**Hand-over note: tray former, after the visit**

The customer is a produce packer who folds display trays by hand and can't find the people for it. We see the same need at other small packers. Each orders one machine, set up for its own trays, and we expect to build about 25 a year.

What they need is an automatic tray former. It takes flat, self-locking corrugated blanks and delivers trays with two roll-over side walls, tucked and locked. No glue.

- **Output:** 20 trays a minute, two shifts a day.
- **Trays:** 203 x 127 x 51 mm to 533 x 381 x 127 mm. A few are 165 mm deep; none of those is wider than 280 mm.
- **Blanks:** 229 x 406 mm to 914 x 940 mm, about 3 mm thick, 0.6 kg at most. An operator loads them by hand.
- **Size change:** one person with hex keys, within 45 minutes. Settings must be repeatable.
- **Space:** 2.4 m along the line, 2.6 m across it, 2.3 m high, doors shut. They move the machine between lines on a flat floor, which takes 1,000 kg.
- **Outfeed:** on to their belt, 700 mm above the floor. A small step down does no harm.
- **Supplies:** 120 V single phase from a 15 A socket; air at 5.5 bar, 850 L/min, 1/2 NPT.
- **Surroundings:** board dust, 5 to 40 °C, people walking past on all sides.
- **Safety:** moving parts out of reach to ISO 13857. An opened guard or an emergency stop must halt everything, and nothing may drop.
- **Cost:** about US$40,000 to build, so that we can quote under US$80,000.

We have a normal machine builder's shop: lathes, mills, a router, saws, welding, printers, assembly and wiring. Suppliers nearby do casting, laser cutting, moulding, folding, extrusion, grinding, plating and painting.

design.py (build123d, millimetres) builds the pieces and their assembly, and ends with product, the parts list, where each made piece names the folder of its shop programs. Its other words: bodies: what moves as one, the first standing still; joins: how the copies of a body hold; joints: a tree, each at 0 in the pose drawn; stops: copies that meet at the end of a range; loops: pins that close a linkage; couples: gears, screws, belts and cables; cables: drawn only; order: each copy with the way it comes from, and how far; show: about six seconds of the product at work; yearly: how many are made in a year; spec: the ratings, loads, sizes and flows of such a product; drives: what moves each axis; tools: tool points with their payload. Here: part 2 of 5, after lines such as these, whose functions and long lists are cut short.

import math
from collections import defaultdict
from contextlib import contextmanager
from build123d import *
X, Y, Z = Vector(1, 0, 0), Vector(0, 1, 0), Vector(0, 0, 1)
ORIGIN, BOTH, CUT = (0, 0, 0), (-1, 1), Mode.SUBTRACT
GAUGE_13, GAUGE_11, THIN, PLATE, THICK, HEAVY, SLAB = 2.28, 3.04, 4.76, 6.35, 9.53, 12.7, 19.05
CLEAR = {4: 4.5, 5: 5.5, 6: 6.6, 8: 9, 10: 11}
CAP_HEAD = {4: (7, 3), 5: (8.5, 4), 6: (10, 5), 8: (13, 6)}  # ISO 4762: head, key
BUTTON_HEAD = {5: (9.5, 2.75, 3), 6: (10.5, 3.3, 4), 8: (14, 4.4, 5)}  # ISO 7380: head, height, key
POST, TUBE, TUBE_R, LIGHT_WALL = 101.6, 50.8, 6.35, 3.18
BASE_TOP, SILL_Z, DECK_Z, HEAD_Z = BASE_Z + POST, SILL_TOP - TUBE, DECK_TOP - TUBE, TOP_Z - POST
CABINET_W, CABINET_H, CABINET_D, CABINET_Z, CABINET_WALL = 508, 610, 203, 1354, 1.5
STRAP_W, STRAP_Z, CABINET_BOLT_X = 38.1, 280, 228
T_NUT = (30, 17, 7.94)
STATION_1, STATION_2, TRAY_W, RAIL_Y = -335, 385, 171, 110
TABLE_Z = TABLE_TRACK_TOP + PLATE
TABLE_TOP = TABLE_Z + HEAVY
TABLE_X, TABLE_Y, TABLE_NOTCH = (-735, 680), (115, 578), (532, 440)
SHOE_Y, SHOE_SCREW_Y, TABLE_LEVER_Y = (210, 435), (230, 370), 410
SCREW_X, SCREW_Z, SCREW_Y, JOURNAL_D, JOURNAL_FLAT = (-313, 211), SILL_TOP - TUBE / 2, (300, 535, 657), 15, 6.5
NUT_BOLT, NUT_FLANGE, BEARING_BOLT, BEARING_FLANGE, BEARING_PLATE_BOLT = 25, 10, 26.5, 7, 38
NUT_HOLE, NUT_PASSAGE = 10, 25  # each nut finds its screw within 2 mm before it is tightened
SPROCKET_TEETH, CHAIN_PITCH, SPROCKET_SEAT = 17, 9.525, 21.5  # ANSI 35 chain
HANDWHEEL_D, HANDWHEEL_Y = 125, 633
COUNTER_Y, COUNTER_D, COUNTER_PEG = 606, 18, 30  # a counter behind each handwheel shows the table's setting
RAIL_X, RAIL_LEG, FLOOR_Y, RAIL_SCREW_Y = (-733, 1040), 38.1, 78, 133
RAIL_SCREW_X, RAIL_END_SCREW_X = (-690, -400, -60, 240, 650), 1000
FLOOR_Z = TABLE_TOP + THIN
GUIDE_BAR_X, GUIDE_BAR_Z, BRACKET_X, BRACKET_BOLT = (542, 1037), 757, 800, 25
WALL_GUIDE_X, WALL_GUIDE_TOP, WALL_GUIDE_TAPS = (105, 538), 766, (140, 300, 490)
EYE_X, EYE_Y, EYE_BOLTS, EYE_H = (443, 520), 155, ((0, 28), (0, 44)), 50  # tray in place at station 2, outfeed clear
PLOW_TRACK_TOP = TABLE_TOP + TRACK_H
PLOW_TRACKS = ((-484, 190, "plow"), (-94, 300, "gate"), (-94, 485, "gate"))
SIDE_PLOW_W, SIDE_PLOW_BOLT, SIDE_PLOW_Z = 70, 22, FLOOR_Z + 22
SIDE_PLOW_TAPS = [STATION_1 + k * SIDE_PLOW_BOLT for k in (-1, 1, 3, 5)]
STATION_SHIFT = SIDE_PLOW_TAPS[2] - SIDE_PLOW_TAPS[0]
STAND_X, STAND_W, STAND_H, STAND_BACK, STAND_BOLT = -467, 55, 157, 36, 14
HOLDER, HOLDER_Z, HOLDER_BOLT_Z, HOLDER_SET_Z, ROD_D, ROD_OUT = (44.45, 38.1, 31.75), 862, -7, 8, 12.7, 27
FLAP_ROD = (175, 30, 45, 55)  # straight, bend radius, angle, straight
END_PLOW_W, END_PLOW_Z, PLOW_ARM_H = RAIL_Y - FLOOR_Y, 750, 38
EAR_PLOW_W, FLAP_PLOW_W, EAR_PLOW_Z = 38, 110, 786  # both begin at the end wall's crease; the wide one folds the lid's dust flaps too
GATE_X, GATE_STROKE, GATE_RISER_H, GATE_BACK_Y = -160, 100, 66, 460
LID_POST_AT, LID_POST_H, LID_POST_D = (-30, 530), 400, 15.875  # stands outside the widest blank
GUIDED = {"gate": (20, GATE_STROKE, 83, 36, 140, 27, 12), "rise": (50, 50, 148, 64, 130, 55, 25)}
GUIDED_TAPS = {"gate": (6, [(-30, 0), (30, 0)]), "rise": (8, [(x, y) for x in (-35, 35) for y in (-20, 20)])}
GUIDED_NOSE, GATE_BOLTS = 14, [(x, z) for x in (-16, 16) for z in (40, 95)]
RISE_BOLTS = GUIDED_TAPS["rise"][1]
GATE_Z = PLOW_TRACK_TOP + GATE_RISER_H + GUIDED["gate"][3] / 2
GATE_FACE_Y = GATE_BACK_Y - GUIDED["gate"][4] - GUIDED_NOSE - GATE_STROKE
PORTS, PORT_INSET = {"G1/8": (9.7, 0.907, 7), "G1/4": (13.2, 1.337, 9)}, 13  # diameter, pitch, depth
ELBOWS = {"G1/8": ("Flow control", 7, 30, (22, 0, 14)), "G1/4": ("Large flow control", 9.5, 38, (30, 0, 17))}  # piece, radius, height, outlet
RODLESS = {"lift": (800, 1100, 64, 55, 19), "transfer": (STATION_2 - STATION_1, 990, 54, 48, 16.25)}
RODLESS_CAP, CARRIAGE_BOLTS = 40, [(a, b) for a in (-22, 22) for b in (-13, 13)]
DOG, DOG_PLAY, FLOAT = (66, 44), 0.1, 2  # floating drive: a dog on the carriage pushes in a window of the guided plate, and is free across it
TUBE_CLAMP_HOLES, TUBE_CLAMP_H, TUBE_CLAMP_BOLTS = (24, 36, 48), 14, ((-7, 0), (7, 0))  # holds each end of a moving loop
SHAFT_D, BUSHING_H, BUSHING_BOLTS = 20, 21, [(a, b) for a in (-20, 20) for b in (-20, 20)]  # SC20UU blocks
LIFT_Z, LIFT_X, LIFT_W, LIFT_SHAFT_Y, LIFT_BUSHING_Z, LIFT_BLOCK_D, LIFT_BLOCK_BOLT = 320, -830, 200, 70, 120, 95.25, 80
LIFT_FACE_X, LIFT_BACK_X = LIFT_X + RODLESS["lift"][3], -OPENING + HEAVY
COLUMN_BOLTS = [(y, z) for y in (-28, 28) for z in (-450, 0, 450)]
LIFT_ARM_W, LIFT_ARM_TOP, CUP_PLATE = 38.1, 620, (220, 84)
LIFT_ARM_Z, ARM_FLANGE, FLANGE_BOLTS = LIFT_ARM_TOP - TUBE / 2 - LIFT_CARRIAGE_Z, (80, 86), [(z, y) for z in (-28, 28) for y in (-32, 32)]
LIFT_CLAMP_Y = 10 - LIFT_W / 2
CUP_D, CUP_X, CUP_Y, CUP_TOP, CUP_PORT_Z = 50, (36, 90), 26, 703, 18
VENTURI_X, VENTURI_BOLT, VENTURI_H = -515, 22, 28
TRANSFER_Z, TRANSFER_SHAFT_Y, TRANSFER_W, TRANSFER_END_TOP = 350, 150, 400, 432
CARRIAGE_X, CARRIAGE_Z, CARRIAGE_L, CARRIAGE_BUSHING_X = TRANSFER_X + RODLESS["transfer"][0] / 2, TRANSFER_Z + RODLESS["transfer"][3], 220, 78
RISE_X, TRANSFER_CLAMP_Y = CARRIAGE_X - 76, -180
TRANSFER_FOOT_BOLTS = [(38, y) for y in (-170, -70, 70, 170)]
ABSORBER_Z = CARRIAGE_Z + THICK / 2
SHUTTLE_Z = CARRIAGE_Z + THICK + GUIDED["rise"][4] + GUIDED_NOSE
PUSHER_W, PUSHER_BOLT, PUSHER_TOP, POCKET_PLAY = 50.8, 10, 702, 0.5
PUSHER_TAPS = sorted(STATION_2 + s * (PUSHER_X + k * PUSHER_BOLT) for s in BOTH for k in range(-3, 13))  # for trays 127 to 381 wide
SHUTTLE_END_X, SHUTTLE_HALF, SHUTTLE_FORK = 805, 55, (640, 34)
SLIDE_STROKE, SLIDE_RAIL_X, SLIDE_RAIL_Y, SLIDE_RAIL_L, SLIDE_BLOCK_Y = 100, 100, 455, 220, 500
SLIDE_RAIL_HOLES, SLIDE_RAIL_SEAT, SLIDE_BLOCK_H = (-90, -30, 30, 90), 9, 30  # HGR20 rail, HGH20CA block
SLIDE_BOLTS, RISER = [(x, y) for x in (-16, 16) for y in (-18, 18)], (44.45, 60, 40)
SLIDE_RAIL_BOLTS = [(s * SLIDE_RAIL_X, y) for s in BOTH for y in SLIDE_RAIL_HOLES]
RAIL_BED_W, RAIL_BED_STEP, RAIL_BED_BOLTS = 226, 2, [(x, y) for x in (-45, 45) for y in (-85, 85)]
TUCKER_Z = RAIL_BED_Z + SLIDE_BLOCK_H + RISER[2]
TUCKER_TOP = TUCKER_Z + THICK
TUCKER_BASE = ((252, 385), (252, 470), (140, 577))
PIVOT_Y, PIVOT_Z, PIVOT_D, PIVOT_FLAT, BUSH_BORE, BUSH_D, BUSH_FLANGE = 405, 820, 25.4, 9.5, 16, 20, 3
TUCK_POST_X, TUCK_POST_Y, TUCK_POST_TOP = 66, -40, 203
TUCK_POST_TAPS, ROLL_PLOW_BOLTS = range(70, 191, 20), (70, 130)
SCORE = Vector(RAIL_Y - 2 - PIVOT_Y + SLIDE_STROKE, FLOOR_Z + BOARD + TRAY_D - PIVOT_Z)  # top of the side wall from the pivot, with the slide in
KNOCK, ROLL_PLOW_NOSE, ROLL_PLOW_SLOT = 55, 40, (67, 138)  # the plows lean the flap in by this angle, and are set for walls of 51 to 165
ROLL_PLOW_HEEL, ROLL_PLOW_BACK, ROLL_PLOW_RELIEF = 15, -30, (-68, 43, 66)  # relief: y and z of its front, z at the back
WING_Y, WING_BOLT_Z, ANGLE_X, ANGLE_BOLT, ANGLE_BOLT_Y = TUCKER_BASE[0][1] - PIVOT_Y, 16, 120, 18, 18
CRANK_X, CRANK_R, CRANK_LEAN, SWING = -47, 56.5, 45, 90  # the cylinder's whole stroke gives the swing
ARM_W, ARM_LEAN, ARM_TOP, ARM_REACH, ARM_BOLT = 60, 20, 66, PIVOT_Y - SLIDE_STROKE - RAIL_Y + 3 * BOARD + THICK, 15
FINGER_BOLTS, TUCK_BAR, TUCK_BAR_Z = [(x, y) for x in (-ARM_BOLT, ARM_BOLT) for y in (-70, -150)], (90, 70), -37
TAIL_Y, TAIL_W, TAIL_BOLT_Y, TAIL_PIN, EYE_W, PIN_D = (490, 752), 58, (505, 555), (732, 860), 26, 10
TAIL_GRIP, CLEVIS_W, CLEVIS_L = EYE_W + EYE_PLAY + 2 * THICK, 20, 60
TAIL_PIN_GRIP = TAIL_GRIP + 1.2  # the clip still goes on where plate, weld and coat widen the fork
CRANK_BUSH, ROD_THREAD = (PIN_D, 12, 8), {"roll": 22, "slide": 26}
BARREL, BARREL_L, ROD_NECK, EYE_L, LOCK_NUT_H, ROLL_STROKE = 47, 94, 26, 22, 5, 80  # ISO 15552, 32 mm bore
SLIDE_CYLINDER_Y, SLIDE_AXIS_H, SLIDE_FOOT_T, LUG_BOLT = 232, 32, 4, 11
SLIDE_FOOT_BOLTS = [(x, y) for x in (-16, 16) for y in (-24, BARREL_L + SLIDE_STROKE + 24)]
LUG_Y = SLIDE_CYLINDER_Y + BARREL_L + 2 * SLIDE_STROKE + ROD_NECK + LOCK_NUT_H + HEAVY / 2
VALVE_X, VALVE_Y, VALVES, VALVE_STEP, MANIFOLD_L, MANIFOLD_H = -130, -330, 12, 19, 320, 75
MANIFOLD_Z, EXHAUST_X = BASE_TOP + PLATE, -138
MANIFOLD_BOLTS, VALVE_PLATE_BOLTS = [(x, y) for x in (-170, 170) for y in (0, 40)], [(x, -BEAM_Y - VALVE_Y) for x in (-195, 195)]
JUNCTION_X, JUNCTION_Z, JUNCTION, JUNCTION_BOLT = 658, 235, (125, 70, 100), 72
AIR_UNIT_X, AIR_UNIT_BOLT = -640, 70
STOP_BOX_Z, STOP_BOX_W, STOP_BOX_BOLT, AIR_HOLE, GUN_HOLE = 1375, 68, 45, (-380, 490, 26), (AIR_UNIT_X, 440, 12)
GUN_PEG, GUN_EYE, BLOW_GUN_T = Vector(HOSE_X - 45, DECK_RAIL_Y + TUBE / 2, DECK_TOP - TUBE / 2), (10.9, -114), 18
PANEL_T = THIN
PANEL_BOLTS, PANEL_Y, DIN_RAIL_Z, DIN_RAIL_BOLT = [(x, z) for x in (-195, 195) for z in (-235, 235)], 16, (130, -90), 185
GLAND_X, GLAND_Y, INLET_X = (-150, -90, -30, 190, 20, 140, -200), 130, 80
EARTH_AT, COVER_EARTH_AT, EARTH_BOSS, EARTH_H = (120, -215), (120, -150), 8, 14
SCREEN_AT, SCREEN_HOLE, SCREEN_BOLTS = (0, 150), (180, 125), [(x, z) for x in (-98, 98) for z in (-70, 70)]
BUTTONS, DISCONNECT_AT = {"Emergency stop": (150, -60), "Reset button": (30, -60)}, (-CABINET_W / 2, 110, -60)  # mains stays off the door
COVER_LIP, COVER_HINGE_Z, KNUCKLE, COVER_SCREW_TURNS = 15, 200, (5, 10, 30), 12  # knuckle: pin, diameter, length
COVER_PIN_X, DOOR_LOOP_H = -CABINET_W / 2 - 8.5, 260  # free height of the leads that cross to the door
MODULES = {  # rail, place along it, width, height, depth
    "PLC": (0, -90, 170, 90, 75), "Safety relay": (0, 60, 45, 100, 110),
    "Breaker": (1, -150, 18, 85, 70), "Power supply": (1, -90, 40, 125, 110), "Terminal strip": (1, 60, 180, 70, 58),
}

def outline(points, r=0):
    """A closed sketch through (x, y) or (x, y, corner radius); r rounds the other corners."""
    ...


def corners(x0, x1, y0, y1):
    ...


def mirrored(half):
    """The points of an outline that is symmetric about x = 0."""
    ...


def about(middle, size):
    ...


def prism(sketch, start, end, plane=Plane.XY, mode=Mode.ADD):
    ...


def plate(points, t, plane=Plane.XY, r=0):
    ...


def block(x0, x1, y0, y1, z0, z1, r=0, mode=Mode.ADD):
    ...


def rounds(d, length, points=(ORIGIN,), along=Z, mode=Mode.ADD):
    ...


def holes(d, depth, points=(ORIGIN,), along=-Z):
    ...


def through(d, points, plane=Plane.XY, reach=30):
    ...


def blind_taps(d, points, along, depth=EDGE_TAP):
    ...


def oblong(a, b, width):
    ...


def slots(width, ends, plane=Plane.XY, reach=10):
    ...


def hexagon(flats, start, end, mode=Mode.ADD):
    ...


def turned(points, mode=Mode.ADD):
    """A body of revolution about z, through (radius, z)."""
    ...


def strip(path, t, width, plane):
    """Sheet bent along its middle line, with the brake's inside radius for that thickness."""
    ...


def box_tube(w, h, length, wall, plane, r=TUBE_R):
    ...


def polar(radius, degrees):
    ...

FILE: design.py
def make_gib():
    with BuildPart() as gib:  # keeps the shoe in its track, and the lever's T nut square
        block(*about(0, T_NUT[1]), 10, TABLE_LEVER_Y - SHOE_Y[0] - T_NUT[0] / 2, -T_NUT[2], 0, 2)
        through(5, [(0, y - SHOE_Y[0]) for y in SHOE_SCREW_Y])
    return gib.part


def make_bearing_plate():
    top = TABLE_Z - SCREW_Z
    with BuildPart() as hanger:
        plate(mirrored([(50, -32, 6), (50, top)]), HEAVY)
        through(18, [(0, 0)])
        through(6, [(s * BEARING_BOLT, 0) for s in BOTH])  # UFL002 flange bearing
        through(6.1, [(0, COUNTER_PEG)])
        blind_taps(6, [(s * BEARING_PLATE_BOLT, top, 0) for s in BOTH], -Y)
    return hanger.part


def oval_flange(bolt, width, t, hole=CLEAR[6]):
    prism(outline([(bolt + 22, 0, 7), (0, width / 2 + 3, width / 2), (-bolt - 22, 0, 7), (0, -width / 2 - 3, width / 2)]), 0, t)
    through(hole, [(s * bolt, 0) for s in BOTH])


def make_bearing_housing():
    with BuildPart() as housing:
        oval_flange(BEARING_BOLT, 40, BEARING_FLANGE)
        rounds(38, 15)
        turned([(0, 0), (12.6, 0), (12.6, 3.95), (15.05, 3.95), (15.05, 12.05), (12.6, 12.05), (12.6, 15), (0, 15)], CUT)
    return housing.part


SET_SCREW_AT = {"Bearing ring": 20, "Sprocket": 18, "Handwheel": 6, "Counter hub": COUNTER_D + 4.5}  # along each hub


def hub_bore(piece):
    through(JOURNAL_D, [(0, 0)], reach=40)
    holes(5, 30, [(0, 0, SET_SCREW_AT[piece])], Y)


def make_bearing_ring():
    with BuildPart() as ring:
        turned([(0, 2), (12.5, 2), (12.5, 4), (15, 4), (15, 12), (12.5, 12), (12.5, 25), (0, 25)])
        hub_bore("Bearing ring")
    return ring.part


def make_lead_screw():
    start, end = SCREW_Y[0] - SCREW_Y[1], SCREW_Y[2] - SCREW_Y[1]
    r = JOURNAL_D / 2 - 0.01
    with BuildPart() as screw:
        turned([(0, start), (8, start), (10, start + 2), (10, 0), (r, 0), (r, end - 1), (r - 1, end), (0, end)])
        block(-10, 10, JOURNAL_FLAT, 10, 5, end, mode=CUT)
    return screw.part


def make_lead_nut():
    with BuildPart() as nut:
        oval_flange(NUT_BOLT, 40, NUT_FLANGE, NUT_HOLE)
        rounds(30, 36)
        through(20, [(0, 0)], reach=40)
    return nut.part


def make_sprocket():
    pitch_r = CHAIN_PITCH / 2 / math.sin(math.pi / SPROCKET_TEETH)
    with BuildPart() as sprocket:  # short teeth, and the chain drawn lying on the hub
        with BuildSketch(Plane.XY.offset(4)):
            Circle(pitch_r + 1.5)
            with PolarLocations(pitch_r + 0.7, SPROCKET_TEETH):
                Circle(3.2, mode=CUT)
        extrude(amount=4.3)
        rounds(2 * SPROCKET_SEAT, 12)
        rounds(30, 24)
        hub_bore("Sprocket")
    return sprocket.part


def make_chain():
    ends = [(s * (SCREW_X[1] - SCREW_X[0]) / 2, 0) for s in BOTH]
    with BuildPart() as chain:  # links drawn as one band
        prism(oblong(*ends, 60), 2, 10.3)
        prism(oblong(*ends, 2 * SPROCKET_SEAT), 2, 10.3, mode=CUT)
        prism(oblong(*ends, 55), 3.7, 8.6, mode=CUT)
    return chain.part


def make_position_counter():
    with BuildPart() as counter:
        plate([(-20, 0), (52, 0), (52, COUNTER_D - 8), (34, COUNTER_D), (-20, COUNTER_D)], 46, Plane.YZ, 2)
        block(-16, 16, 38, 48, COUNTER_D - 8, COUNTER_D, 1, CUT)  # window
        rounds(6, COUNTER_Y - TABLE_Y[1] + 8, [(0, COUNTER_PEG, 0)], -Z)  # the peg keeps it from turning
        through(20.1, [(0, 0)])
    return counter.part


def make_counter_hub():
    with BuildPart() as hub:
        turned([(0, -2), (12, -2), (12, -0.05), (10, -0.05), (10, COUNTER_D + 0.05), (12.5, COUNTER_D + 0.05), (12.5, COUNTER_D + 8), (0, COUNTER_D + 8)])
        hub_bore("Counter hub")
    return hub.part


def make_handwheel():
    rim = HANDWHEEL_D / 2 - 8
    with BuildPart() as wheel:
        turned([(*p, 4) for p in corners(*about(rim, 16), 14, 30)])
        block(-rim, rim, -9, 9, 19, 25)
        rounds(30, 27)
        rounds(7, 14, [(0, -rim, 22)])
        rounds(20, 50, [(0, -rim, 33)])
        hub_bore("Handwheel")
    return wheel.part


OVERHANG_BOLTS = [(x, RAIL_SCREW_Y - RAIL_Y) for x in (BRACKET_X - BRACKET_BOLT, BRACKET_X + BRACKET_BOLT, RAIL_END_SCREW_X)]
RAIL_BOLTS = [(x, RAIL_SCREW_Y - RAIL_Y) for x in RAIL_SCREW_X]


def make_tray_floor():
    with BuildPart() as floor:
        plate(corners(*RAIL_X, FLOOR_Y - RAIL_Y, RAIL_LEG), THIN, r=5)
        through(CLEAR[6], RAIL_BOLTS + OVERHANG_BOLTS)
    return floor.part


def make_rear_tray_rail():
    with BuildPart() as rail:
        prism(outline([(0, 0), (RAIL_LEG, 0), (RAIL_LEG, THIN), (THIN, THIN), (THIN, RAIL_LEG), (0, RAIL_LEG)]), *RAIL_X, Plane.YZ)
        through(CLEAR[6], RAIL_BOLTS + OVERHANG_BOLTS)
        through(5, [(x, SIDE_PLOW_Z - FLOOR_Z) for x in (*SIDE_PLOW_TAPS, *WALL_GUIDE_TAPS)], Plane.XZ)
    return rail.part


def make_front_tray_rail():
    return mirror(make_rear_tray_rail(), Plane.YZ)


def make_wall_guide():
    (x0, x1), top = WALL_GUIDE_X, WALL_GUIDE_TOP - SIDE_PLOW_Z
    with BuildPart() as guide:  # raises the rail at station 2; it comes off for walls under 64
        plate([(x0, -12), (x1, -12), (x1, top), (x0 + 35, top), (x0, top - 18)], GAUGE_11, r=3)
        through(CLEAR[5], [(x, 0) for x in WALL_GUIDE_TAPS])
        through(13, [(x, TABLE_TOP + EYE_H - SIDE_PLOW_Z) for x in EYE_X])
    return guide.part


BRACKET_H = GUIDE_BAR_Z - FLOOR_Z - THIN


def make_outfeed_bracket():
    with BuildPart() as bracket:
        plate([(0, 0), (25.4, 0), (25.4, LIGHT_WALL), (LIGHT_WALL, LIGHT_WALL), (LIGHT_WALL, 57.15), (0, 57.15)], 90, Plane.YZ)
        through(CLEAR[6], [(s * BRACKET_BOLT, RAIL_SCREW_Y - RAIL_Y - THICK) for s in BOTH])
        through(CLEAR[5], [(s * BRACKET_BOLT, BRACKET_H) for s in BOTH], Plane.XZ)
    return bracket.part


def make_outfeed_guide():
    with BuildPart() as guide:
        plate(corners(GUIDE_BAR_X[0] - BRACKET_X, GUIDE_BAR_X[1] - BRACKET_X, -10, 10), THICK, r=6)
        through(5, [(s * BRACKET_BOLT, 0) for s in BOTH])
    return guide.part


def make_photo_eye():
    with BuildPart() as eye:
        block(-9, 9, 17, 52, 0, 2)
        block(-9, 9, 17, 19, 0, EYE_H + 10)
        block(-6, 6, 0, 17, EYE_H - 20, EYE_H + 10, 2)
        rounds(8.5, 1, [(0, 0, EYE_H)], -Y)
        through(CLEAR[5], EYE_BOLTS)
    return eye.part


# ---------------------------------------------------------------- station 1: plows

# On the way down the ears rise first. The side walls follow, but only to a funnel of about 75 degrees; the end walls then swing
# the ears in between them, and the foot of the side plows closes the side walls last.
STAND_FACE_Y = PLOW_TRACKS[0][1] - STAND_BACK
PLOW_ARM_X = TRAY_W / 2 + 1.5 * PLATE


def make_side_plow():
    face, foot = PLATE / 2, THIN + PLATE / 2
    with BuildPart() as plow:
        strip([(foot, -14), (foot, 26), (face, 70), (32, 215), (55, 230)], PLATE, SIDE_PLOW_W, Plane.YZ)
        through(CLEAR[5], [(s * SIDE_PLOW_BOLT, 0) for s in BOTH], Plane.XZ)
    return plow.part


def make_end_plow():
    with BuildPart() as plow:
        strip([(PLATE / 2, 0), (PLATE / 2, 100), (45, 180)], PLATE, END_PLOW_W, Plane.XZ)
    return plow.part


def ear_blade(width):
    strip([(THIN / 2, 0), (THIN / 2, 170), (45, 230)], THIN, width, Plane.YZ)


def make_ear_plow():
    with BuildPart() as plow:
        ear_blade(EAR_PLOW_W)
    return plow.part


def make_flap_plow():
    with BuildPart() as plow:
        ear_blade(FLAP_PLOW_W)
        through(22, [(0, GATE_Z - EAR_PLOW_Z)], Plane.XZ)  # the key reaches the gate arm's screw here
    return plow.part


def make_plow_stand():
    upright = PLATE / 2 - STAND_BACK
    with BuildPart() as stand:
        strip([(22, PLATE / 2), (upright, PLATE / 2), (upright, STAND_H)], PLATE, STAND_W, Plane.YZ)
        chamfer(stand.edges().filter_by(Axis.Y).group_by(Axis.Z)[-1], 14)
        through(CLEAR[8], [(0, 0)])
        through(7, [(0, HOLDER_Z + HOLDER_SET_Z - PLOW_TRACK_TOP)], Plane.XZ, 50)  # the key reaches the rod's set screw here
        through(CLEAR[6], [(s * STAND_BOLT, z - PLOW_TRACK_TOP) for s in BOTH for z in (GATE_Z, HOLDER_Z + HOLDER_BOLT_Z)], Plane.XZ, 50)
    return stand.part


def make_plow_arm():
    corner = STATION_1 - PLOW_ARM_X - STAND_X
    with BuildPart() as arm:
        strip([(-STAND_W / 2, -PLATE / 2), (corner, -PLATE / 2), (corner, RAIL_Y + THIN - STAND_FACE_Y)], PLATE, PLOW_ARM_H, Plane.XY)
        through(6, [(s * STAND_BOLT, 0) for s in BOTH], Plane.XZ)
    return arm.part


def make_rod_holder():
    w, d, h = HOLDER
    with BuildPart() as holder:
        block(*about(0, w), -d, 0, *about(0, h))
        through(ROD_D + 0.1, [(0, -ROD_OUT)])
        blind_taps(6, [(s * STAND_BOLT, 0, HOLDER_BOLT_Z) for s in BOTH], -Y)
        holes(6, ROD_OUT, [(0, 0, HOLDER_SET_Z)], -Y)
    return holder.part


def make_flap_rod():
    rise, radius, angle, flare = FLAP_ROD
    with BuildPart() as rod:
        with BuildLine(Plane.YZ):
            Line((0, 0), (0, rise))
            JernArc((0, rise), (0, 1), radius, -angle)
            PolarLine((radius - polar(radius, angle)[0], rise + polar(radius, angle)[1]), flare, 90 - angle)
        with BuildSketch():
            Circle(ROD_D / 2)
        sweep()
    return rod.part


def make_lid_post():
    with BuildPart() as post:
        rounds(LID_POST_D, LID_POST_H)
        blind_taps(8, [ORIGIN], Z)
    return post.part


GATE_RISER_Y = (PLOW_TRACKS[1][1] + PLOW_TRACKS[2][1]) / 2


def make_gate_riser():
    foot = PLOW_TRACKS[2][1] - GATE_RISER_Y
    with BuildPart() as riser:
        strip(mirrored([(foot + 20, PLATE / 2), (foot - 33, PLATE / 2), (foot - 33, GATE_RISER_H - PLATE / 2)]), PLATE, 84, Plane.YZ)
        through(CLEAR[8], [(0, s * foot) for s in BOTH])
        through(5, [(x, GATE_BACK_Y - z - GATE_RISER_Y) for x, z in GATE_BOLTS], reach=GATE_RISER_H)
    return riser.part


def make_gate_arm():
    corner, bolt = STATION_1 + PLOW_ARM_X - GATE_X, GUIDED_TAPS["gate"][1][1][0]
    with BuildPart() as arm:
        strip([(bolt + 11, -PLATE / 2), (corner, -PLATE / 2), (corner, RAIL_Y + THIN - GATE_FACE_Y)], PLATE, PLOW_ARM_H, Plane.XY)
        through(CLEAR[6], [(s * bolt, 0) for s in BOTH], Plane.XZ)
    return arm.part


# ---------------------------------------------------------------- cylinders and guides

PISTON_L, CYLINDER_FLOOR = 12, 14


def port_holes(points, along, size="G1/8"):
    d, _, depth = PORTS[size]
    holes(d, depth, points, along)


def guided_ports(kind):
    _, _, _, t, length, _, _ = GUIDED[kind]
    return [(0, t / 2, z) for z in (PORT_INSET, length - PORT_INSET)]


def make_guided_cylinder(kind):
    bore, stroke, w, t, length, rod, rod_d = GUIDED[kind]
    with BuildPart() as body:
        block(*about(0, w), *about(0, t), 0, length, 3)
        holes(bore + 0.1, stroke + PISTON_L, [(0, 0, CYLINDER_FLOOR)], Z)
        holes(rod_d + 0.1, length, [(x, 0, CYLINDER_FLOOR - 1) for x in (-rod, 0, rod)], Z)
        port_holes(guided_ports(kind), -Y)
        if kind == "gate":
            through(CLEAR[5], GATE_BOLTS, Plane.XZ)
        else:
            holes(8, 16, RISE_BOLTS, Z)
        for z in (30, length - 55):  # piston switches
            block(rod - 2, rod + 2, t / 2, t / 2 + 2, z, z + 25)
            block(-rod - 2, -rod + 2, t / 2, t / 2 + 2, z, z + 25)
    return body.part


def make_guided_piston(kind):
    bore, _, w, t, length, rod, rod_d = GUIDED[kind]
    with BuildPart() as piston:
        block(*about(0, w - 2), *about(0, t - 5), length + 2, length + GUIDED_NOSE, 3)
        through(*GUIDED_TAPS[kind], reach=length + GUIDED_NOSE)
        rounds(rod_d, length + 2 - CYLINDER_FLOOR, [(x, 0, CYLINDER_FLOOR) for x in (-rod, 0, rod)])
        rounds(bore, PISTON_L, [(0, 0, CYLINDER_FLOOR)])
    return piston.part


def rodless_bolts(kind, end):
    _, length, _, _, bolt = RODLESS[kind]
    return [(end * length / 2, a * bolt, b * bolt) for a in BOTH for b in BOTH]


def rodless_ports(kind):
    _, length, side, _, _ = RODLESS[kind]
    return [(s * (length - RODLESS_CAP) / 2, -side / 2, 0) for s in BOTH]


def make_rodless_cylinder(kind):
    """Along x, with the carriage toward +z; the end caps stop the carriage."""
    _, length, side, _, _ = RODLESS[kind]
    half, run = side / 2, length / 2 - RODLESS_CAP
    with BuildPart() as body:
        plate(corners(*about(0, side - 2), 1 - half, half), length, Plane.YZ, 4)
        prism(outline(mirrored([(12, 0), (12, half - 6), (5, half - 6), (5, half)])), -run, run, Plane.YZ, CUT)
        for s in BOTH:
            block(*about(s * (run + RODLESS_CAP / 2), RODLESS_CAP), -half, half, -half, half + 10)
            for z in (-12, 12):  # grooves for the piston switches
                block(-run, run, *about(s * half, 9), *about(z, 5), mode=CUT)
            holes(6, 18, rodless_bolts(kind, s), X * -s)
        port_holes(rodless_ports(kind), Y, "G1/4")
    return body.part


def make_rodless_carriage(kind):
    stroke, length, side, top, _ = RODLESS[kind]
    half = side / 2
    with BuildPart() as carriage:
        plate(mirrored([(11.9, 0.1), (11.9, half - 6.1), (4.9, half - 6.1), (4.9, half + 0.1), (half - 2, half + 0.1), (half - 2, top - FLOAT)]),
              length - stroke - 2 * RODLESS_CAP, Plane.YZ)
        holes(6, 15, [(*p, top - FLOAT) for p in CARRIAGE_BOLTS])
    return carriage.part


def make_drive_dog():
    with BuildPart() as dog:
        block(*about(0, DOG[0]), *about(0, DOG[1]), 0, HEAVY, 6)
        through(CLEAR[6], CARRIAGE_BOLTS)
    return dog.part


def dog_window():
    block(*about(0, DOG[0] + 2 * DOG_PLAY), *about(0, DOG[1] + 2 * FLOAT), 0, HEAVY, 4, CUT)


def make_tube_clamp():
    with BuildPart() as clamp:  # its two halves are drawn as one
        block(-14, 14, -8, TUBE_CLAMP_HOLES[-1] + 8, 0, TUBE_CLAMP_H, 2)
        through(CLEAR[5], TUBE_CLAMP_BOLTS)
        for d, y in zip((8, 8, 4), TUBE_CLAMP_HOLES):
            through(d, [(y, TUBE_CLAMP_H / 2)], Plane.YZ)
    return clamp.part


def make_guide_shaft(kind):
    half, r = RODLESS[kind][1] / 2, SHAFT_D / 2 - 0.01
    with BuildPart() as shaft:
        turned([(0, -half), (r - 1, -half), (r, 1 - half), (r, half - 1), (r - 1, half), (0, half)])
        for s in BOTH:
            holes(8, 22, [(0, 0, s * half)], Z * -s)
    return shaft.part


def make_ball_bushing():
    with BuildPart() as bushing:
        plate(mirrored([(16, -20), (27, -6), (27, BUSHING_H)]), 50, Plane.YZ)
        through(SHAFT_D + 0.02, [(0, 0)], Plane.YZ)
        holes(6, 15, [(*p, BUSHING_H) for p in BUSHING_BOLTS])
    return bushing.part


def barrel_ports(stroke):
    return [(0, y, BARREL / 2) for y in (PORT_INSET, BARREL_L + stroke - PORT_INSET)]


BARREL_CAP = 28


def barrel(stroke):
    """ISO 15552 body along +y from its back face, with ports and piston switches on top."""
    length, square = BARREL_L + stroke, corners(*about(0, BARREL), *about(0, BARREL))
    prism(outline(corners(*about(0, BARREL - 4), *about(0, BARREL - 4)), 9), 0, length, Plane.ZX)
    for y in (0, length - BARREL_CAP):
        prism(outline(square, 5), y, y + BARREL_CAP, Plane.ZX)
    for y in (BARREL_CAP + 4, length - BARREL_CAP - 29):
        block(-3, 3, y, y + 25, 20, BARREL / 2 + 1)
    holes(32.1, length - 2 * BARREL_CAP, [(0, BARREL_CAP, 0)], Y)
    holes(12.1, BARREL_CAP, [(0, length, 0)], -Y)
    port_holes(barrel_ports(stroke), -Z)


def piston_rod(stroke, thread):
    rounds(32, BARREL_L - 2 * BARREL_CAP, [(0, BARREL_CAP, 0)], Y)
    rounds(12, BARREL_L + stroke + ROD_NECK - BARREL_CAP, [(0, BARREL_CAP, 0)], Y)
    rounds(10, thread, [(0, BARREL_L + stroke + ROD_NECK, 0)], Y)  # M10 x 1.25


def make_slide_cylinder():
    length = BARREL_L + SLIDE_STROKE
    with BuildPart() as bare:
        barrel(SLIDE_STROKE)
    with BuildPart() as body:
        add(bare.part, rotation=(0, -90, 0))  # ports to the side, where their needles can be reached
        for y, s in ((0, -1), (length, 1)):  # foot mounts
            block(*about(0, BARREL), *about(y + s * 17, 34), -SLIDE_AXIS_H, SLIDE_FOOT_T - SLIDE_AXIS_H)
            block(*about(0, BARREL), *about(y + s * 2, 4), -SLIDE_AXIS_H, -9)
        through(CLEAR[6], SLIDE_FOOT_BOLTS, reach=SLIDE_AXIS_H)
    return body.part


def make_slide_piston():
    with BuildPart() as rod:
        piston_rod(SLIDE_STROKE, ROD_THREAD["slide"])
    return rod.part


def make_roll_cylinder():
    with BuildPart() as body:
        barrel(ROLL_STROKE)
        plate([(0, -14), (0, 14), (-EYE_L - 11, 11, 9), (-EYE_L - 11, -11, 9)], EYE_W, Plane.YZ)
        through(PIN_D + 0.02, [(-EYE_L, 0)], Plane.YZ)
    return body.part


CLEVIS_PIN_Y = BARREL_L + ROLL_STROKE + ROD_NECK + LOCK_NUT_H + CLEVIS_L


def make_roll_piston():
    with BuildPart() as rod:
        piston_rod(ROLL_STROKE, ROD_THREAD["roll"])
        rounds(17, 20, [(0, CLEVIS_PIN_Y - CLEVIS_L - LOCK_NUT_H, 0)], Y)
        plate(corners(CLEVIS_PIN_Y - 48, CLEVIS_PIN_Y + 12, *about(0, CLEVIS_W)), CLEVIS_W, Plane.YZ, 5)  # DIN 71752 clevis, 10 x 40
        block(-5.1, 5.1, CLEVIS_PIN_Y - 40, CLEVIS_PIN_Y + 12, -11, 11, mode=CUT)
        through(PIN_D + 0.02, [(CLEVIS_PIN_Y, 0)], Plane.YZ)
    return rod.part


def make_flow_control(size):
    (d, _, depth), (_, r, height, (reach, _, outlet)) = PORTS[size], ELBOWS[size]
    with BuildPart() as elbow:
        turned([(0, 1 - depth), (d / 2, 1 - depth), (d / 2, 0), (r, 0), (r, outlet + r), (4, outlet + r), (4, height), (0, height)])
        hexagon(2 * r + 1, 0, 5)
        rounds(2 * r - 2, reach, [(0, 0, outlet)], X)
    return elbow.part


SLIDE_RAIL_SECTION = [(10, 0), (10, 7), (7, 9), (7, 11), (10, 13), (10, 17.5)]


def make_slide_rail():
    with BuildPart() as rail:
        plate(mirrored(SLIDE_RAIL_SECTION), SLIDE_RAIL_L, Plane.XZ)
        through(CLEAR[5], [(0, y) for y in SLIDE_RAIL_HOLES])
        holes(9.5, 10, [(0, y, SLIDE_RAIL_SEAT) for y in SLIDE_RAIL_HOLES], Z)
    return rail.part


def make_slide_block():
    with BuildPart() as runner:
        block(-22, 22, -38, 38, 4.6, SLIDE_BLOCK_H)
        prism(outline(mirrored([(x + 0.05, z + 0.05 * (z > 15)) for x, z in SLIDE_RAIL_SECTION])), -40, 40, Plane.XZ, CUT)
        holes(5, 6, [(*p, SLIDE_BLOCK_H) for p in SLIDE_BOLTS])
    return runner.part


# ---------------------------------------------------------------- lift

LIFT_BLOCK_Z = RODLESS["lift"][1] / 2 + SLAB / 2
LIFT_BUSHINGS = [(a * LIFT_BUSHING_Z, b * LIFT_SHAFT_Y) for a in BOTH for b in BOTH]
LIFT_ARM_L = STATION_1 + CUP_PLATE[0] / 2 + 10 - LIFT_FACE_X - HEAVY - THICK
LIFT_ARM_X = LIFT_FACE_X + HEAVY + THICK + LIFT_ARM_L / 2


def bushing_bolts(bushings):
    return [(x + dx, y + dy) for x, y in bushings for dx, dy in BUSHING_BOLTS]


def make_lift_back_plate():
    with BuildPart() as back:
        block(*about(0, LIFT_W), *about(0, 2 * LIFT_BLOCK_Z + 28), 0, HEAVY, 5)
        through(CLEAR[6], COLUMN_BOLTS)
        through(5, [(LIFT_CLAMP_Y, z) for z, _ in TUBE_CLAMP_BOLTS])
        through(CLEAR[8], [(a * LIFT_BLOCK_BOLT, b * LIFT_BLOCK_Z) for a in BOTH for b in BOTH])
    return back.part


def make_lift_end_block():
    back, bolt = LIFT_BACK_X - LIFT_X, RODLESS["lift"][4]
    with BuildPart() as end:
        plate([(back, -LIFT_W / 2), (back + LIFT_BLOCK_D, -LIFT_W / 2, 12), (back + LIFT_BLOCK_D, LIFT_W / 2, 12), (back, LIFT_W / 2)], SLAB)
        through(CLEAR[6], [(a * bolt, b * bolt) for a in BOTH for b in BOTH])
        through(8.4, [(RODLESS["lift"][3] - BUSHING_H, s * LIFT_SHAFT_Y) for s in BOTH])
        blind_taps(8, [(back, s * LIFT_BLOCK_BOLT, 0) for s in BOTH], X, 22)
    return end.part


def make_lift_plate():
    with BuildPart() as carriage:
        block(-LIFT_BUSHING_Z - 32, LIFT_ARM_Z + ARM_FLANGE[0] / 2 + 2, *about(0, LIFT_W), 0, HEAVY, 8)
        dog_window()
        through(CLEAR[6], bushing_bolts(LIFT_BUSHINGS))
        through(8, [(LIFT_ARM_Z + z, y) for z, y in FLANGE_BOLTS])
        through(5, [(z, -LIFT_CLAMP_Y) for z, _ in TUBE_CLAMP_BOLTS])
    return carriage.part


def make_arm_flange():
    with BuildPart() as flange:  # takes the arm's weld, so that the lift plate stays flat
        block(*about(0, ARM_FLANGE[0]), *about(0, ARM_FLANGE[1]), 0, THICK, 6)
        through(CLEAR[8], FLANGE_BOLTS)
    return flange.part


def make_lift_arm():
    with BuildPart() as arm:
        box_tube(LIFT_ARM_W, TUBE, LIFT_ARM_L, THIN, Plane.YZ, 0)
        holes(4, THIN + 1, [(VENTURI_X + s * VENTURI_BOLT - LIFT_ARM_X, 0, TUBE / 2) for s in BOTH])
    return arm.part


def make_cup_plate():
    with BuildPart() as carrier:
        block(*about(0, CUP_PLATE[0]), *about(0, CUP_PLATE[1]), 0, THICK, 10)
        through(8, [(a * x, b * CUP_Y) for x in CUP_X for a in BOTH for b in BOTH])
    return carrier.part


def make_vacuum_cup():
    top, r = CUP_TOP - LIFT_ARM_TOP - THICK, CUP_D / 2
    with BuildPart() as cup:
        turned([(0, -9), (4, -9), (4, 0), (8, 0), (8, top - 34), (14, top - 32), (r - 1, top - 22), (15, top - 13), (r, top - 1), (r, top),
                (r - 2, top), (12, top - 13), (r - 5, top - 22), (3, top - 30), (3, CUP_PORT_Z - 3), (0, CUP_PORT_Z - 3)])
        hexagon(17, 0, 8)
        rounds(10, 11, [(-5, 0, CUP_PORT_Z)], -X)
        holes(4.2, 16, [(0, 0, CUP_PORT_Z)], -X)
    return cup.part


def make_venturi():
    with BuildPart() as venturi:
        block(-30, 30, -19, 19, 0, VENTURI_H, 3)
        rounds(18, 22, [(0, 0, VENTURI_H)])  # silencer
        through(CLEAR[4], [(s * VENTURI_BOLT, 0) for s in BOTH])
    return venturi.part


# ---------------------------------------------------------------- transfer

TRANSFER_BUSHINGS = [(a * CARRIAGE_BUSHING_X, b * TRANSFER_SHAFT_Y) for a in BOTH for b in BOTH]
ABSORBER_NOSE = (RODLESS["transfer"][1] - RODLESS["transfer"][0] - CARRIAGE_L) / 2 + PLATE


def make_transfer_end():
    foot = BASE_TOP + PLATE / 2 - TRANSFER_Z
    with BuildPart() as end:
        strip([(PLATE / 2, TRANSFER_END_TOP - TRANSFER_Z), (PLATE / 2, foot), (54, foot)], PLATE, TRANSFER_W, Plane.XZ)
        through(CLEAR[6], [p[1:] for p in rodless_bolts("transfer", 1)], Plane.YZ)
        through(8.4, [(s * TRANSFER_SHAFT_Y, RODLESS["transfer"][3] - BUSHING_H) for s in BOTH], Plane.YZ)
        through(20, [(0, ABSORBER_Z - TRANSFER_Z)], Plane.YZ)  # M20 x 1.5 for the shock absorber
        slots(8, [((x - 2, y), (x + 2, y)) for x, y in TRANSFER_FOOT_BOLTS], reach=80)
    return end.part


def make_shock_absorber():
    with BuildPart() as absorber:  # drawn with its plunger pushed home
        turned([(0, -ABSORBER_NOSE), (8, -ABSORBER_NOSE), (8, -14), (10, -14), (10, 50), (12, 50), (12, 85, 2), (0, 85)])
        hexagon(27, 0, 7)
    return absorber.part


def make_return_absorber():
    with BuildPart() as absorber:  # threaded all along, to shorten the stroke
        turned([(0, -ABSORBER_NOSE), (8, -ABSORBER_NOSE), (8, -14), (10, -14), (10, STATION_SHIFT + 22), (0, STATION_SHIFT + 22)])
        hexagon(27, 0, 7)
    return absorber.part


def make_transfer_plate():
    with BuildPart() as carriage:
        block(*about(0, CARRIAGE_L), *about(0, TRANSFER_W - 20), 0, THICK, 8)
        through(CLEAR[6], bushing_bolts(TRANSFER_BUSHINGS))
        dog_window()
        through(CLEAR[8], [(RISE_X - CARRIAGE_X + y, x) for x, y in RISE_BOLTS])
        through(5, [(x, TRANSFER_CLAMP_Y) for x, _ in TUBE_CLAMP_BOLTS])
    return carriage.part

def make_shuttle():
    tail, nose, root, gap = PUSHER_TAPS[0] - PUSHER_BOLT - RISE_X, SHUTTLE_END_X - RISE_X, SHUTTLE_FORK[0] - RISE_X, SHUTTLE_FORK[1]
    half = [(nose, SHUTTLE_HALF, 8), (tail, SHUTTLE_HALF, 2), (tail, gap, 2), (root, gap, 15)]
    with BuildPart() as shuttle:
        plate(half + [(x, -y, r) for x, y, r in reversed(half)], HEAVY)
        through(CLEAR[8], [(y, x) for x, y in RISE_BOLTS])
        through(6, [(x - RISE_X, 0) for x in PUSHER_TAPS], Plane.XZ, SHUTTLE_HALF)
        blind_taps(6, [(nose, s * PUSHER_BOLT, 0) for s in BOTH], -X)
    return shuttle.part


def make_pusher():
    with BuildPart() as pusher:
        plate(mirrored([(PUSHER_W / 2, -14, 2), (PUSHER_W / 2, PUSHER_TOP - SHUTTLE_Z - HEAVY / 2, 6)]), HEAVY)
        slots(CLEAR[6], [[(s * 1.5 * PUSHER_BOLT, 0) for s in BOTH]])  # sets it between two taps
    return pusher.part


# ---------------------------------------------------------------- station 2: tuckers

PIVOT_HALF = TUCK_POST_X - THICK / 2 - BUSH_FLANGE - 0.3
JOURNAL_END, JOURNAL_FIT = TUCK_POST_X + 7, BUSH_BORE - 0.1  # the bush closes by about 0.04 when it is pressed in
BASE_BELOW_PIVOT, RAIL_SHOULDER = TUCKER_TOP - PIVOT_Z, SLIDE_RAIL_X - SLIDE_RAIL_SECTION[0][0]
FLAT = Plane(ORIGIN, x_dir=X, z_dir=(0, *polar(1, ARM_LEAN))).offset(PIVOT_FLAT)  # the shaft's flat, at the end of the tuck


def make_rail_bed():
    half, end = RAIL_BED_W / 2, SLIDE_RAIL_L / 2
    with BuildPart() as bed:  # both rails lie on milled seats, against milled shoulders; the notch takes the slide cylinder
        prism(outline(mirrored([(30, 10), (30, -end), (half, -end), (half, end)]), 6), 0, HEAVY)
        for s in BOTH:
            block(*sorted((s * RAIL_SHOULDER, s * half)), -end, end, HEAVY - RAIL_BED_STEP, HEAVY, mode=CUT)
        through(CLEAR[6], RAIL_BED_BOLTS)
        through(5, SLIDE_RAIL_BOLTS)
    return bed.part


def make_tucker_base():
    with BuildPart() as base:
        plate(mirrored([(x, y - PIVOT_Y) for x, y in TUCKER_BASE]), THICK, r=4)
        through(CLEAR[5], [(s * SLIDE_RAIL_X + x, SLIDE_BLOCK_Y + y - PIVOT_Y) for s in BOTH for x, y in SLIDE_BOLTS])
        through(CLEAR[6], [(s * LUG_BOLT, LUG_Y - PIVOT_Y) for s in BOTH])
        through(6, [(a * ANGLE_X + b * ANGLE_BOLT, ANGLE_BOLT_Y) for a in BOTH for b in BOTH] + [(CRANK_X, y - PIVOT_Y) for y in TAIL_BOLT_Y])
    return base.part


def make_riser():
    with BuildPart() as riser:
        block(*about(0, RISER[0]), *about(0, RISER[1]), 0, RISER[2])
        through(CLEAR[5], SLIDE_BOLTS, reach=RISER[2])
    return riser.part


def make_rod_lug():
    top = TUCKER_Z - TABLE_TOP - SLIDE_AXIS_H
    with BuildPart() as lug:
        plate(mirrored([(LUG_BOLT + 9, -16, 10), (LUG_BOLT + 9, top)]), HEAVY)
        through(12, [(0, 0)])  # the piston rod finds its own place in it, and two nuts then lock it
        blind_taps(6, [(s * LUG_BOLT, top, 0) for s in BOTH], -Y)
    return lug.part


def make_tucker_post():
    back, front = about(TUCK_POST_Y, 40)
    with BuildPart() as post:
        plate([(back, -22, 4), (22, -22, 20), (22, 22, 20), (front, 22, 6), (front, TUCK_POST_TOP, 4), (back, TUCK_POST_TOP, 4)], THICK, Plane.YZ)
        through(BUSH_D, [(0, 0)], Plane.YZ)
        through(6, [(TUCK_POST_Y, z) for z in TUCK_POST_TAPS], Plane.YZ)
    return post.part


def make_tucker_wing():
    root = TUCK_POST_X + THICK / 2 - ANGLE_X
    with BuildPart() as wing:
        plate([(root, -22), (45, -22, 3), (45, 12, 10), (22, 38, 10), (root, 38)], THICK, Plane.XZ)
        through(6, [(s * ANGLE_BOLT, WING_BOLT_Z) for s in BOTH], Plane.XZ)
    return wing.part


def make_wing_angle():
    upright, foot = WING_Y + PLATE / 2, BASE_BELOW_PIVOT + PLATE / 2
    with BuildPart() as angle:
        strip([(upright, 33), (upright, foot), (ANGLE_BOLT_Y + 13, foot)], PLATE, 60, Plane.YZ)
        through(CLEAR[6], [(s * ANGLE_BOLT, ANGLE_BOLT_Y) for s in BOTH])
        slots(CLEAR[6], [((s * ANGLE_BOLT, WING_BOLT_Z - 3), (s * ANGLE_BOLT, WING_BOLT_Z + 3)) for s in BOTH], Plane.XZ, 30)
    return angle.part


BUSH_PROFILE = [(BUSH_BORE / 2, BUSH_FLANGE), (13, BUSH_FLANGE), (13, 0), (BUSH_D / 2 + 0.025, 0),
                (BUSH_D / 2 + 0.025, -9), (BUSH_D / 2 - 0.475, -9.5), (BUSH_BORE / 2, -9.5)]


def make_pivot_bush():
    with BuildPart() as bush:
        turned(BUSH_PROFILE)
    return bush.part


def make_pivot_shaft():
    r = JOURNAL_FIT / 2
    half = [(0, JOURNAL_END), (r - 1, JOURNAL_END), (r, JOURNAL_END - 1), (r, PIVOT_HALF), (PIVOT_D / 2, PIVOT_HALF)]
    with BuildPart() as shaft:
        turned(half + [(a, -b) for a, b in reversed(half)])
        block(-15, 15, PIVOT_FLAT, 15, -JOURNAL_END, JOURNAL_END, mode=CUT)
        through(6, [(0, s * ARM_BOLT) for s in BOTH], Plane.XZ)
    return shaft.part


def make_crank():
    pin = polar(CRANK_R, 90 + CRANK_LEAN)
    flank = math.degrees(math.acos((21 - 11) / CRANK_R))
    sides = [90 + CRANK_LEAN + s * flank for s in BOTH]
    with BuildPart() as crank:
        with BuildSketch(Plane.YZ):
            Circle(21)
            Polygon(polar(21, sides[0]), *[tuple(Vector(pin) + polar(11, side))[:2] for side in sides], polar(21, sides[1]), align=None)
            with Locations(pin):
                Circle(11)
                Circle(CRANK_BUSH[1] / 2, mode=CUT)
        extrude(amount=THICK / 2, both=True)
        with BuildSketch(Plane.YZ):  # the D bore clocks it on the shaft's flat for welding
            Circle(PIVOT_D / 2 + 0.1)
            with Locations(polar(PIVOT_FLAT + 5.1, ARM_LEAN)):
                Rectangle(10, 30, rotation=ARM_LEAN, mode=CUT)
        extrude(amount=THICK, both=True, mode=CUT)
    return crank.part


def make_tuck_arm():
    seat = Vector(polar(PIVOT_FLAT + PLATE / 2, ARM_LEAN))
    up, level = Vector(polar(1, 90 + ARM_LEAN)), ARM_TOP - PLATE / 2
    with BuildPart() as arm:
        strip([seat - up * 14, seat + up * ((level - seat.Y) / up.Y), (-170, level)], PLATE, ARM_W, Plane.YZ)
        through(CLEAR[6], [(s * ARM_BOLT, 0) for s in BOTH], FLAT, 10)
        through(6, FINGER_BOLTS, reach=ARM_TOP)
    return arm.part


def make_tuck_finger():
    level, reach = ARM_TOP + THIN / 2, -ARM_REACH - THIN / 2
    with BuildPart() as finger:
        strip([(-45, level), (reach, level), (reach, TUCK_BAR_Z - 40)], THIN, ARM_W, Plane.YZ)
        slots(CLEAR[6], [((x, y - 10), (x, y + 10)) for x, y in FINGER_BOLTS], Plane.XY.offset(level))
        slots(CLEAR[6], [((s * ARM_BOLT, TUCK_BAR_Z - 28), (s * ARM_BOLT, TUCK_BAR_Z + 28)) for s in BOTH], Plane.XZ.offset(-reach))
    return finger.part


def make_tuck_bar():
    with BuildPart() as bar:
        plate(corners(*about(0, TUCK_BAR[0]), 15 - TUCK_BAR[1], 15), THICK, Plane.XZ, 10)
        through(6, [(s * ARM_BOLT, 0) for s in BOTH], Plane.XZ)
    return bar.part


def make_roll_plow():
    nose, heel = [SCORE + polar(length, 90 + KNOCK) for length in (ROLL_PLOW_NOSE, -ROLL_PLOW_HEEL)]
    front, low, high = ROLL_PLOW_RELIEF
    with BuildPart() as plow:
        plate([(ROLL_PLOW_BACK, 150), (nose.X, 150, 12), (nose.X, nose.Y, 8), (heel.X, heel.Y, 12), (-144, heel.Y, 12), (front, low, 8),
               (ROLL_PLOW_BACK, high)], THICK, r=4)
        slots(CLEAR[6], [[(TUCK_POST_Y, z) for z in ROLL_PLOW_SLOT]])
    return plow.part


def make_tucker_tail():
    with BuildPart() as tail:
        block(*about(0, TAIL_W), 0, TAIL_Y[1] - TAIL_Y[0], 0, THICK, 4)
        through(CLEAR[6], [(0, y - TAIL_Y[0]) for y in TAIL_BOLT_Y])
    return tail.part


def make_tail_lug():
    with BuildPart() as lug:
        plate([(-35, TUCKER_TOP + THICK - TAIL_PIN[1]), (15, TUCKER_TOP + THICK - TAIL_PIN[1]), (15, 15, 10), (-14, 15, 10), (-14, -32, 8)], THICK, Plane.YZ)
        through(PIN_D, [(0, 0)], Plane.YZ)
    return lug.part


PIN_FIT, PIN_HEAD, CLIP_GROOVE, PIN_PLAY, PIN_TIP = PIN_D - 0.05, (14, 2.5), (8, 1.1), 0.2, 3.5  # groove for DIN 6799


def clevis_pin(grip):
    r, groove, end = PIN_FIT / 2, grip + PIN_PLAY, grip + PIN_TIP
    with BuildPart() as pin:
        turned([(0, -PIN_HEAD[1]), (PIN_HEAD[0] / 2, -PIN_HEAD[1]), (PIN_HEAD[0] / 2, 0), (r, 0), (r, groove), (CLIP_GROOVE[0] / 2, groove),
                (CLIP_GROOVE[0] / 2, groove + CLIP_GROOVE[1]), (r, groove + CLIP_GROOVE[1]), (r, end - 0.6), (r - 0.6, end), (0, end)])
    return pin.part


def make_crank_pin():
    return clevis_pin(CLEVIS_W)


def make_tail_pin():
    return clevis_pin(TAIL_PIN_GRIP)


# ---------------------------------------------------------------- air and controls

def make_valve_plate():
    with BuildPart() as shelf:
        block(-210, 210, -58, 60, 0, PLATE, 6)
        through(CLEAR[6], VALVE_PLATE_BOLTS)
        through(5, MANIFOLD_BOLTS)
    return shelf.part


def valve_x(k):
    return (k - (VALVES - 1) / 2) * VALVE_STEP


VALVE_PORT_Y = (-42, -24)


def make_valve_manifold():
    with BuildPart() as manifold:
        block(*about(0, MANIFOLD_L + 36), -55, 55, 0, 6)
        block(*about(0, MANIFOLD_L), -55, 55, 0, MANIFOLD_H - 12, 3)
        with Locations(*[(valve_x(k), 22, MANIFOLD_H) for k in range(VALVES)]):
            Box(VALVE_STEP - 1, 64, 24)
        rounds(13, 12, [(valve_x(k), y, MANIFOLD_H - 12) for k in range(VALVES) for y in VALVE_PORT_Y])
        holes(21, 16, [(EXHAUST_X, 10, MANIFOLD_H - 12)])  # G1/2 central exhaust
        through(CLEAR[5], MANIFOLD_BOLTS)
    return manifold.part


def make_exhaust_cleaner():
    with BuildPart() as cleaner:
        turned([(0, -12), (10.5, -12), (10.5, 0), (13, 0), (13, 35), (34, 35), (34, 50), (32, 50), (32, 150), (34, 150), (34, 165, 4), (0, 165)])
        hexagon(30, 0, 12)
    return cleaner.part


AIR_UNIT_L, AIR_UNIT_OUT, AIR_UNIT_DROP = 280, 45, 60


def make_air_unit():
    """Lockout valve, filter-regulator, branch for the blow gun and venturi, soft-start dump valve and pressure switch on one bracket."""
    with BuildPart() as unit:
        block(-90, 90, 0, 4, -90, 15)
        block(*about(0, AIR_UNIT_L - 20), 4, 70, *about(-AIR_UNIT_DROP, 44))
        for x in (-105, -35, 35, 105):
            block(*about(x, 64), *about(AIR_UNIT_OUT, 64), *about(-AIR_UNIT_DROP, 60), 6)
        rounds(28, AIR_UNIT_L, [(-AIR_UNIT_L / 2, AIR_UNIT_OUT, -AIR_UNIT_DROP)], X)
        rounds(52, 120, [(-35, AIR_UNIT_OUT, -90)], -Z)  # bowl
        rounds(36, 40, [(x, AIR_UNIT_OUT, -30) for x in (-105, -35, 35)])  # lockout knob, regulator knob, solenoid
        rounds(42, 18, [(-35, AIR_UNIT_OUT + 32, -AIR_UNIT_DROP)], Y)  # gauge
        holes(21.3, 16, [(-AIR_UNIT_L / 2, AIR_UNIT_OUT, -AIR_UNIT_DROP)], X)  # 1/2 NPT inlet
        through(CLEAR[6], [(s * AIR_UNIT_BOLT, 0) for s in BOTH], Plane.XZ, 5)
    return unit.part


def make_blow_gun():
    with BuildPart() as gun:
        plate([(-10, 0), (10, 0), (12, -80), (70, -110), (66, -118), (-12, -100)], BLOW_GUN_T, Plane.XZ, 3)
        rounds(22, 6, [(GUN_EYE[0], -3, GUN_EYE[1])], Y)
        through(11, [GUN_EYE], Plane.XZ)
    return gun.part


def make_junction_box():
    w, d, h = JUNCTION
    with BuildPart() as box:
        prism(outline(corners(*about(0, w - 3), *about(0, h - 3)), 5), 0, d - 12, Plane.XZ)
        prism(outline(corners(*about(0, w), *about(0, h)), 6), d - 12, d, Plane.XZ)
        block(*about(0, 2 * JUNCTION_BOLT + 16), -2, 0, -12, 12)
        through(CLEAR[5], [(s * JUNCTION_BOLT, 0) for s in BOTH], Plane.XZ)
    return box.part


def make_stop_station():
    with BuildPart() as box:
        block(*about(0, STOP_BOX_W), *about(0, STOP_BOX_W), 0, 55, 6)
        block(-10, 10, *about(0, 2 * STOP_BOX_BOLT + 16), 0, 2)
        turned([(0, 55), (12, 55), (12, 72), (20, 72), (20, 86, 6), (0, 86)])
        through(CLEAR[5], [(0, s * STOP_BOX_BOLT) for s in BOTH])
    return box.part


CABINET_BOLTS = [(a * CABINET_BOLT_X, b * STRAP_Z) for a in BOTH for b in BOTH]
COVER_BOLTS = [(CABINET_W / 2 - 10, s * COVER_HINGE_Z) for s in BOTH]


def make_cabinet():
    with BuildPart() as cabinet:
        block(*about(0, CABINET_W), 0, CABINET_D, *about(0, CABINET_H))
        block(*about(0, CABINET_W - 2 * CABINET_WALL), CABINET_WALL, CABINET_D, *about(0, CABINET_H - 2 * CABINET_WALL), mode=CUT)
        for x, z in COVER_BOLTS:
            block(*about(x, 18), CABINET_D - 14, CABINET_D, *about(z, 18))
        holes(6, 14, [(x, CABINET_D, z) for x, z in COVER_BOLTS], -Y)
        rounds(14, PANEL_Y, [(x, 0, z) for x, z in PANEL_BOLTS], Y)
        holes(6, 13, [(x, PANEL_Y, z) for x, z in PANEL_BOLTS], -Y)
        through(10.5, CABINET_BOLTS, Plane.XZ)
        holes(20.5, 3, [(x, GLAND_Y, -CABINET_H / 2) for x in GLAND_X], Z)
        holes(22.5, 3, [(INLET_X, GLAND_Y, -CABINET_H / 2)], Z)
        holes(22.5, 3, [DISCONNECT_AT], X)
        (pin, d, length), y = KNUCKLE, CABINET_D - COVER_LIP
        for z in (-COVER_HINGE_Z, COVER_HINGE_Z):  # hinge forks, whose backs stop the open door
            block(COVER_PIN_X - 6, -CABINET_W / 2, y - 12, y - 4, *about(z, 2 * length))
            rounds(d, 2 * length, [(COVER_PIN_X, y, z - length)])
            holes(d + 1, length + 0.4, [(COVER_PIN_X, y, z + length / 2 + 0.2)])
            holes(pin, 2 * length, [(COVER_PIN_X, y, z + length)])
    return cabinet.part


def make_cabinet_cover():
    with BuildPart() as cover:
        block(*about(0, CABINET_W + 5), -COVER_LIP, CABINET_WALL, *about(0, CABINET_H + 5))
        block(*about(0, CABINET_W + 2), -COVER_LIP, 0, *about(0, CABINET_H + 2), mode=CUT)
        block(*about(SCREEN_AT[0], SCREEN_HOLE[0] + 1), -1, 3, *about(SCREEN_AT[1], SCREEN_HOLE[1] + 1), mode=CUT)
        through(CLEAR[4], [(SCREEN_AT[0] + x, SCREEN_AT[1] + z) for x, z in SCREEN_BOLTS], Plane.XZ)
        through(22.5, BUTTONS.values(), Plane.XZ)
        through(CLEAR[6], COVER_BOLTS, Plane.XZ)
        boss = [(COVER_EARTH_AT[0], -EARTH_BOSS, COVER_EARTH_AT[1])]
        rounds(12, EARTH_BOSS, boss, Y)
        holes(5, EARTH_BOSS, boss, Y)
        pin, d, length = KNUCKLE
        for z in (-COVER_HINGE_Z, COVER_HINGE_Z):
            block(COVER_PIN_X, -CABINET_W / 2 - 2, -COVER_LIP, 4 - COVER_LIP, *about(z, length))
            rounds(d, length, [(COVER_PIN_X, -COVER_LIP, z - length / 2)])
            holes(pin + 0.1, length, [(COVER_PIN_X, -COVER_LIP, z + length / 2)])
    return cover.part


def make_hinge_pin():
    with BuildPart() as pin:
        turned(shank(KNUCKLE[0], 2 * KNUCKLE[2]) + [(4, 0), (4, 2), (0, 2)])
    return pin.part


def make_back_panel():
    with BuildPart() as panel:
        prism(outline(corners(-212, 212, -252, 252), 5), -PANEL_T, 0, Plane.XZ)
        through(CLEAR[6], PANEL_BOLTS, Plane.XZ)
        through(5, [(s * DIN_RAIL_BOLT, z) for s in BOTH for z in DIN_RAIL_Z] + [EARTH_AT], Plane.XZ)
    return panel.part


def make_din_rail():
    half = [(0, 13.5), (6.5, 13.5), (6.5, 17.5), (7.5, 17.5), (7.5, 12.5), (1, 12.5)]  # EN 60715, 35 x 7.5
    with BuildPart() as rail:
        plate(half + [(y, -z) for y, z in reversed(half)], 2 * DIN_RAIL_BOLT + 30, Plane.YZ)
        through(CLEAR[5], [(s * DIN_RAIL_BOLT, 0) for s in BOTH], Plane.XZ)
    return rail.part


def make_module(name):
    _, _, w, h, d = MODULES[name]
    half = [(7.5, 17.5), (6.5, 17.5), (6.5, 17), (4, 17.6), (4, h / 2), (d - 20, h / 2), (d - 20, h / 2 - 14), (d, h / 2 - 14)]
    with BuildPart() as module:
        plate(half + [(y, -z) for y, z in reversed(half)], w, Plane.YZ)
    return module.part


def make_touch_screen():
    with BuildPart() as screen:
        prism(outline(corners(-107, 107, -79, 79), 6), -10, 0, Plane.XZ)
        block(*about(0, SCREEN_HOLE[0]), -35, 0, *about(0, SCREEN_HOLE[1]))
        block(-78, 78, 9, 10, -47, 47, mode=CUT)
        holes(4, 8, [(x, 0, z) for x, z in SCREEN_BOLTS], Y)
    return screen.part


def make_panel_device(head_d, head_h):
    """A button, switch or inlet for a 22 mm hole."""
    with BuildPart() as device:
        turned([(0, -40), (9, -40), (9, -14), (11, -14), (11, 0), (15, 0), (15, 6), (11, 6), (11, head_h / 2), (head_d / 2, head_h / 2), (head_d / 2, head_h, 3), (0, head_h)])
    return device.part


def make_cable_gland():
    with BuildPart() as gland:  # its seal is drawn open; it closes on 6 to 10 mm
        turned([(0, -10), (10, -10), (10, 0), (11.5, 0), (11.5, 24, 4), (0, 24)])
        hexagon(24, 0, 5)
        through(10.2, [(0, 0)])
    return gland.part


# ---------------------------------------------------------------- fasteners

def shank(d, length):
    return [(0, -length), (d / 2 - 0.5, -length), (d / 2, 0.5 - length), (d / 2, 0)]


def make_cap_screw(d, length):
    head, key = CAP_HEAD[d]
    with BuildPart() as screw:
        turned(shank(d, length) + [(head / 2, 0), (head / 2, d), (0, d)])
        hexagon(key, d / 2, d, CUT)
    return screw.part


def make_button_screw(d, length):
    head, height, key = BUTTON_HEAD[d]
    with BuildPart() as screw:
        turned(shank(d, length) + [(head / 2, 0), (head / 2, height / 4), (key * 0.65, height), (0, height)])
        hexagon(key, height / 3, height, CUT)
    return screw.part


def make_hex_bolt(d, length):
    with BuildPart() as bolt:
        turned(shank(d, length) + [(0, 0)])
        hexagon(1.6 * d, 0, 0.64 * d)
    return bolt.part


def make_set_screw(d, length):
    with BuildPart() as screw:
        turned(shank(d, length) + [(0, 0)])
        hexagon(d / 2, -d / 2, 0, CUT)
    return screw.part


def make_nut(d, flats, height):
    with BuildPart() as nut:
        hexagon(flats, 0, height)
        through(d, [(0, 0)])
    return nut.part


def make_washer(bore, d, t):
    with BuildPart() as washer:
        turned(corners(bore / 2, d / 2, 0, t))
    return washer.part
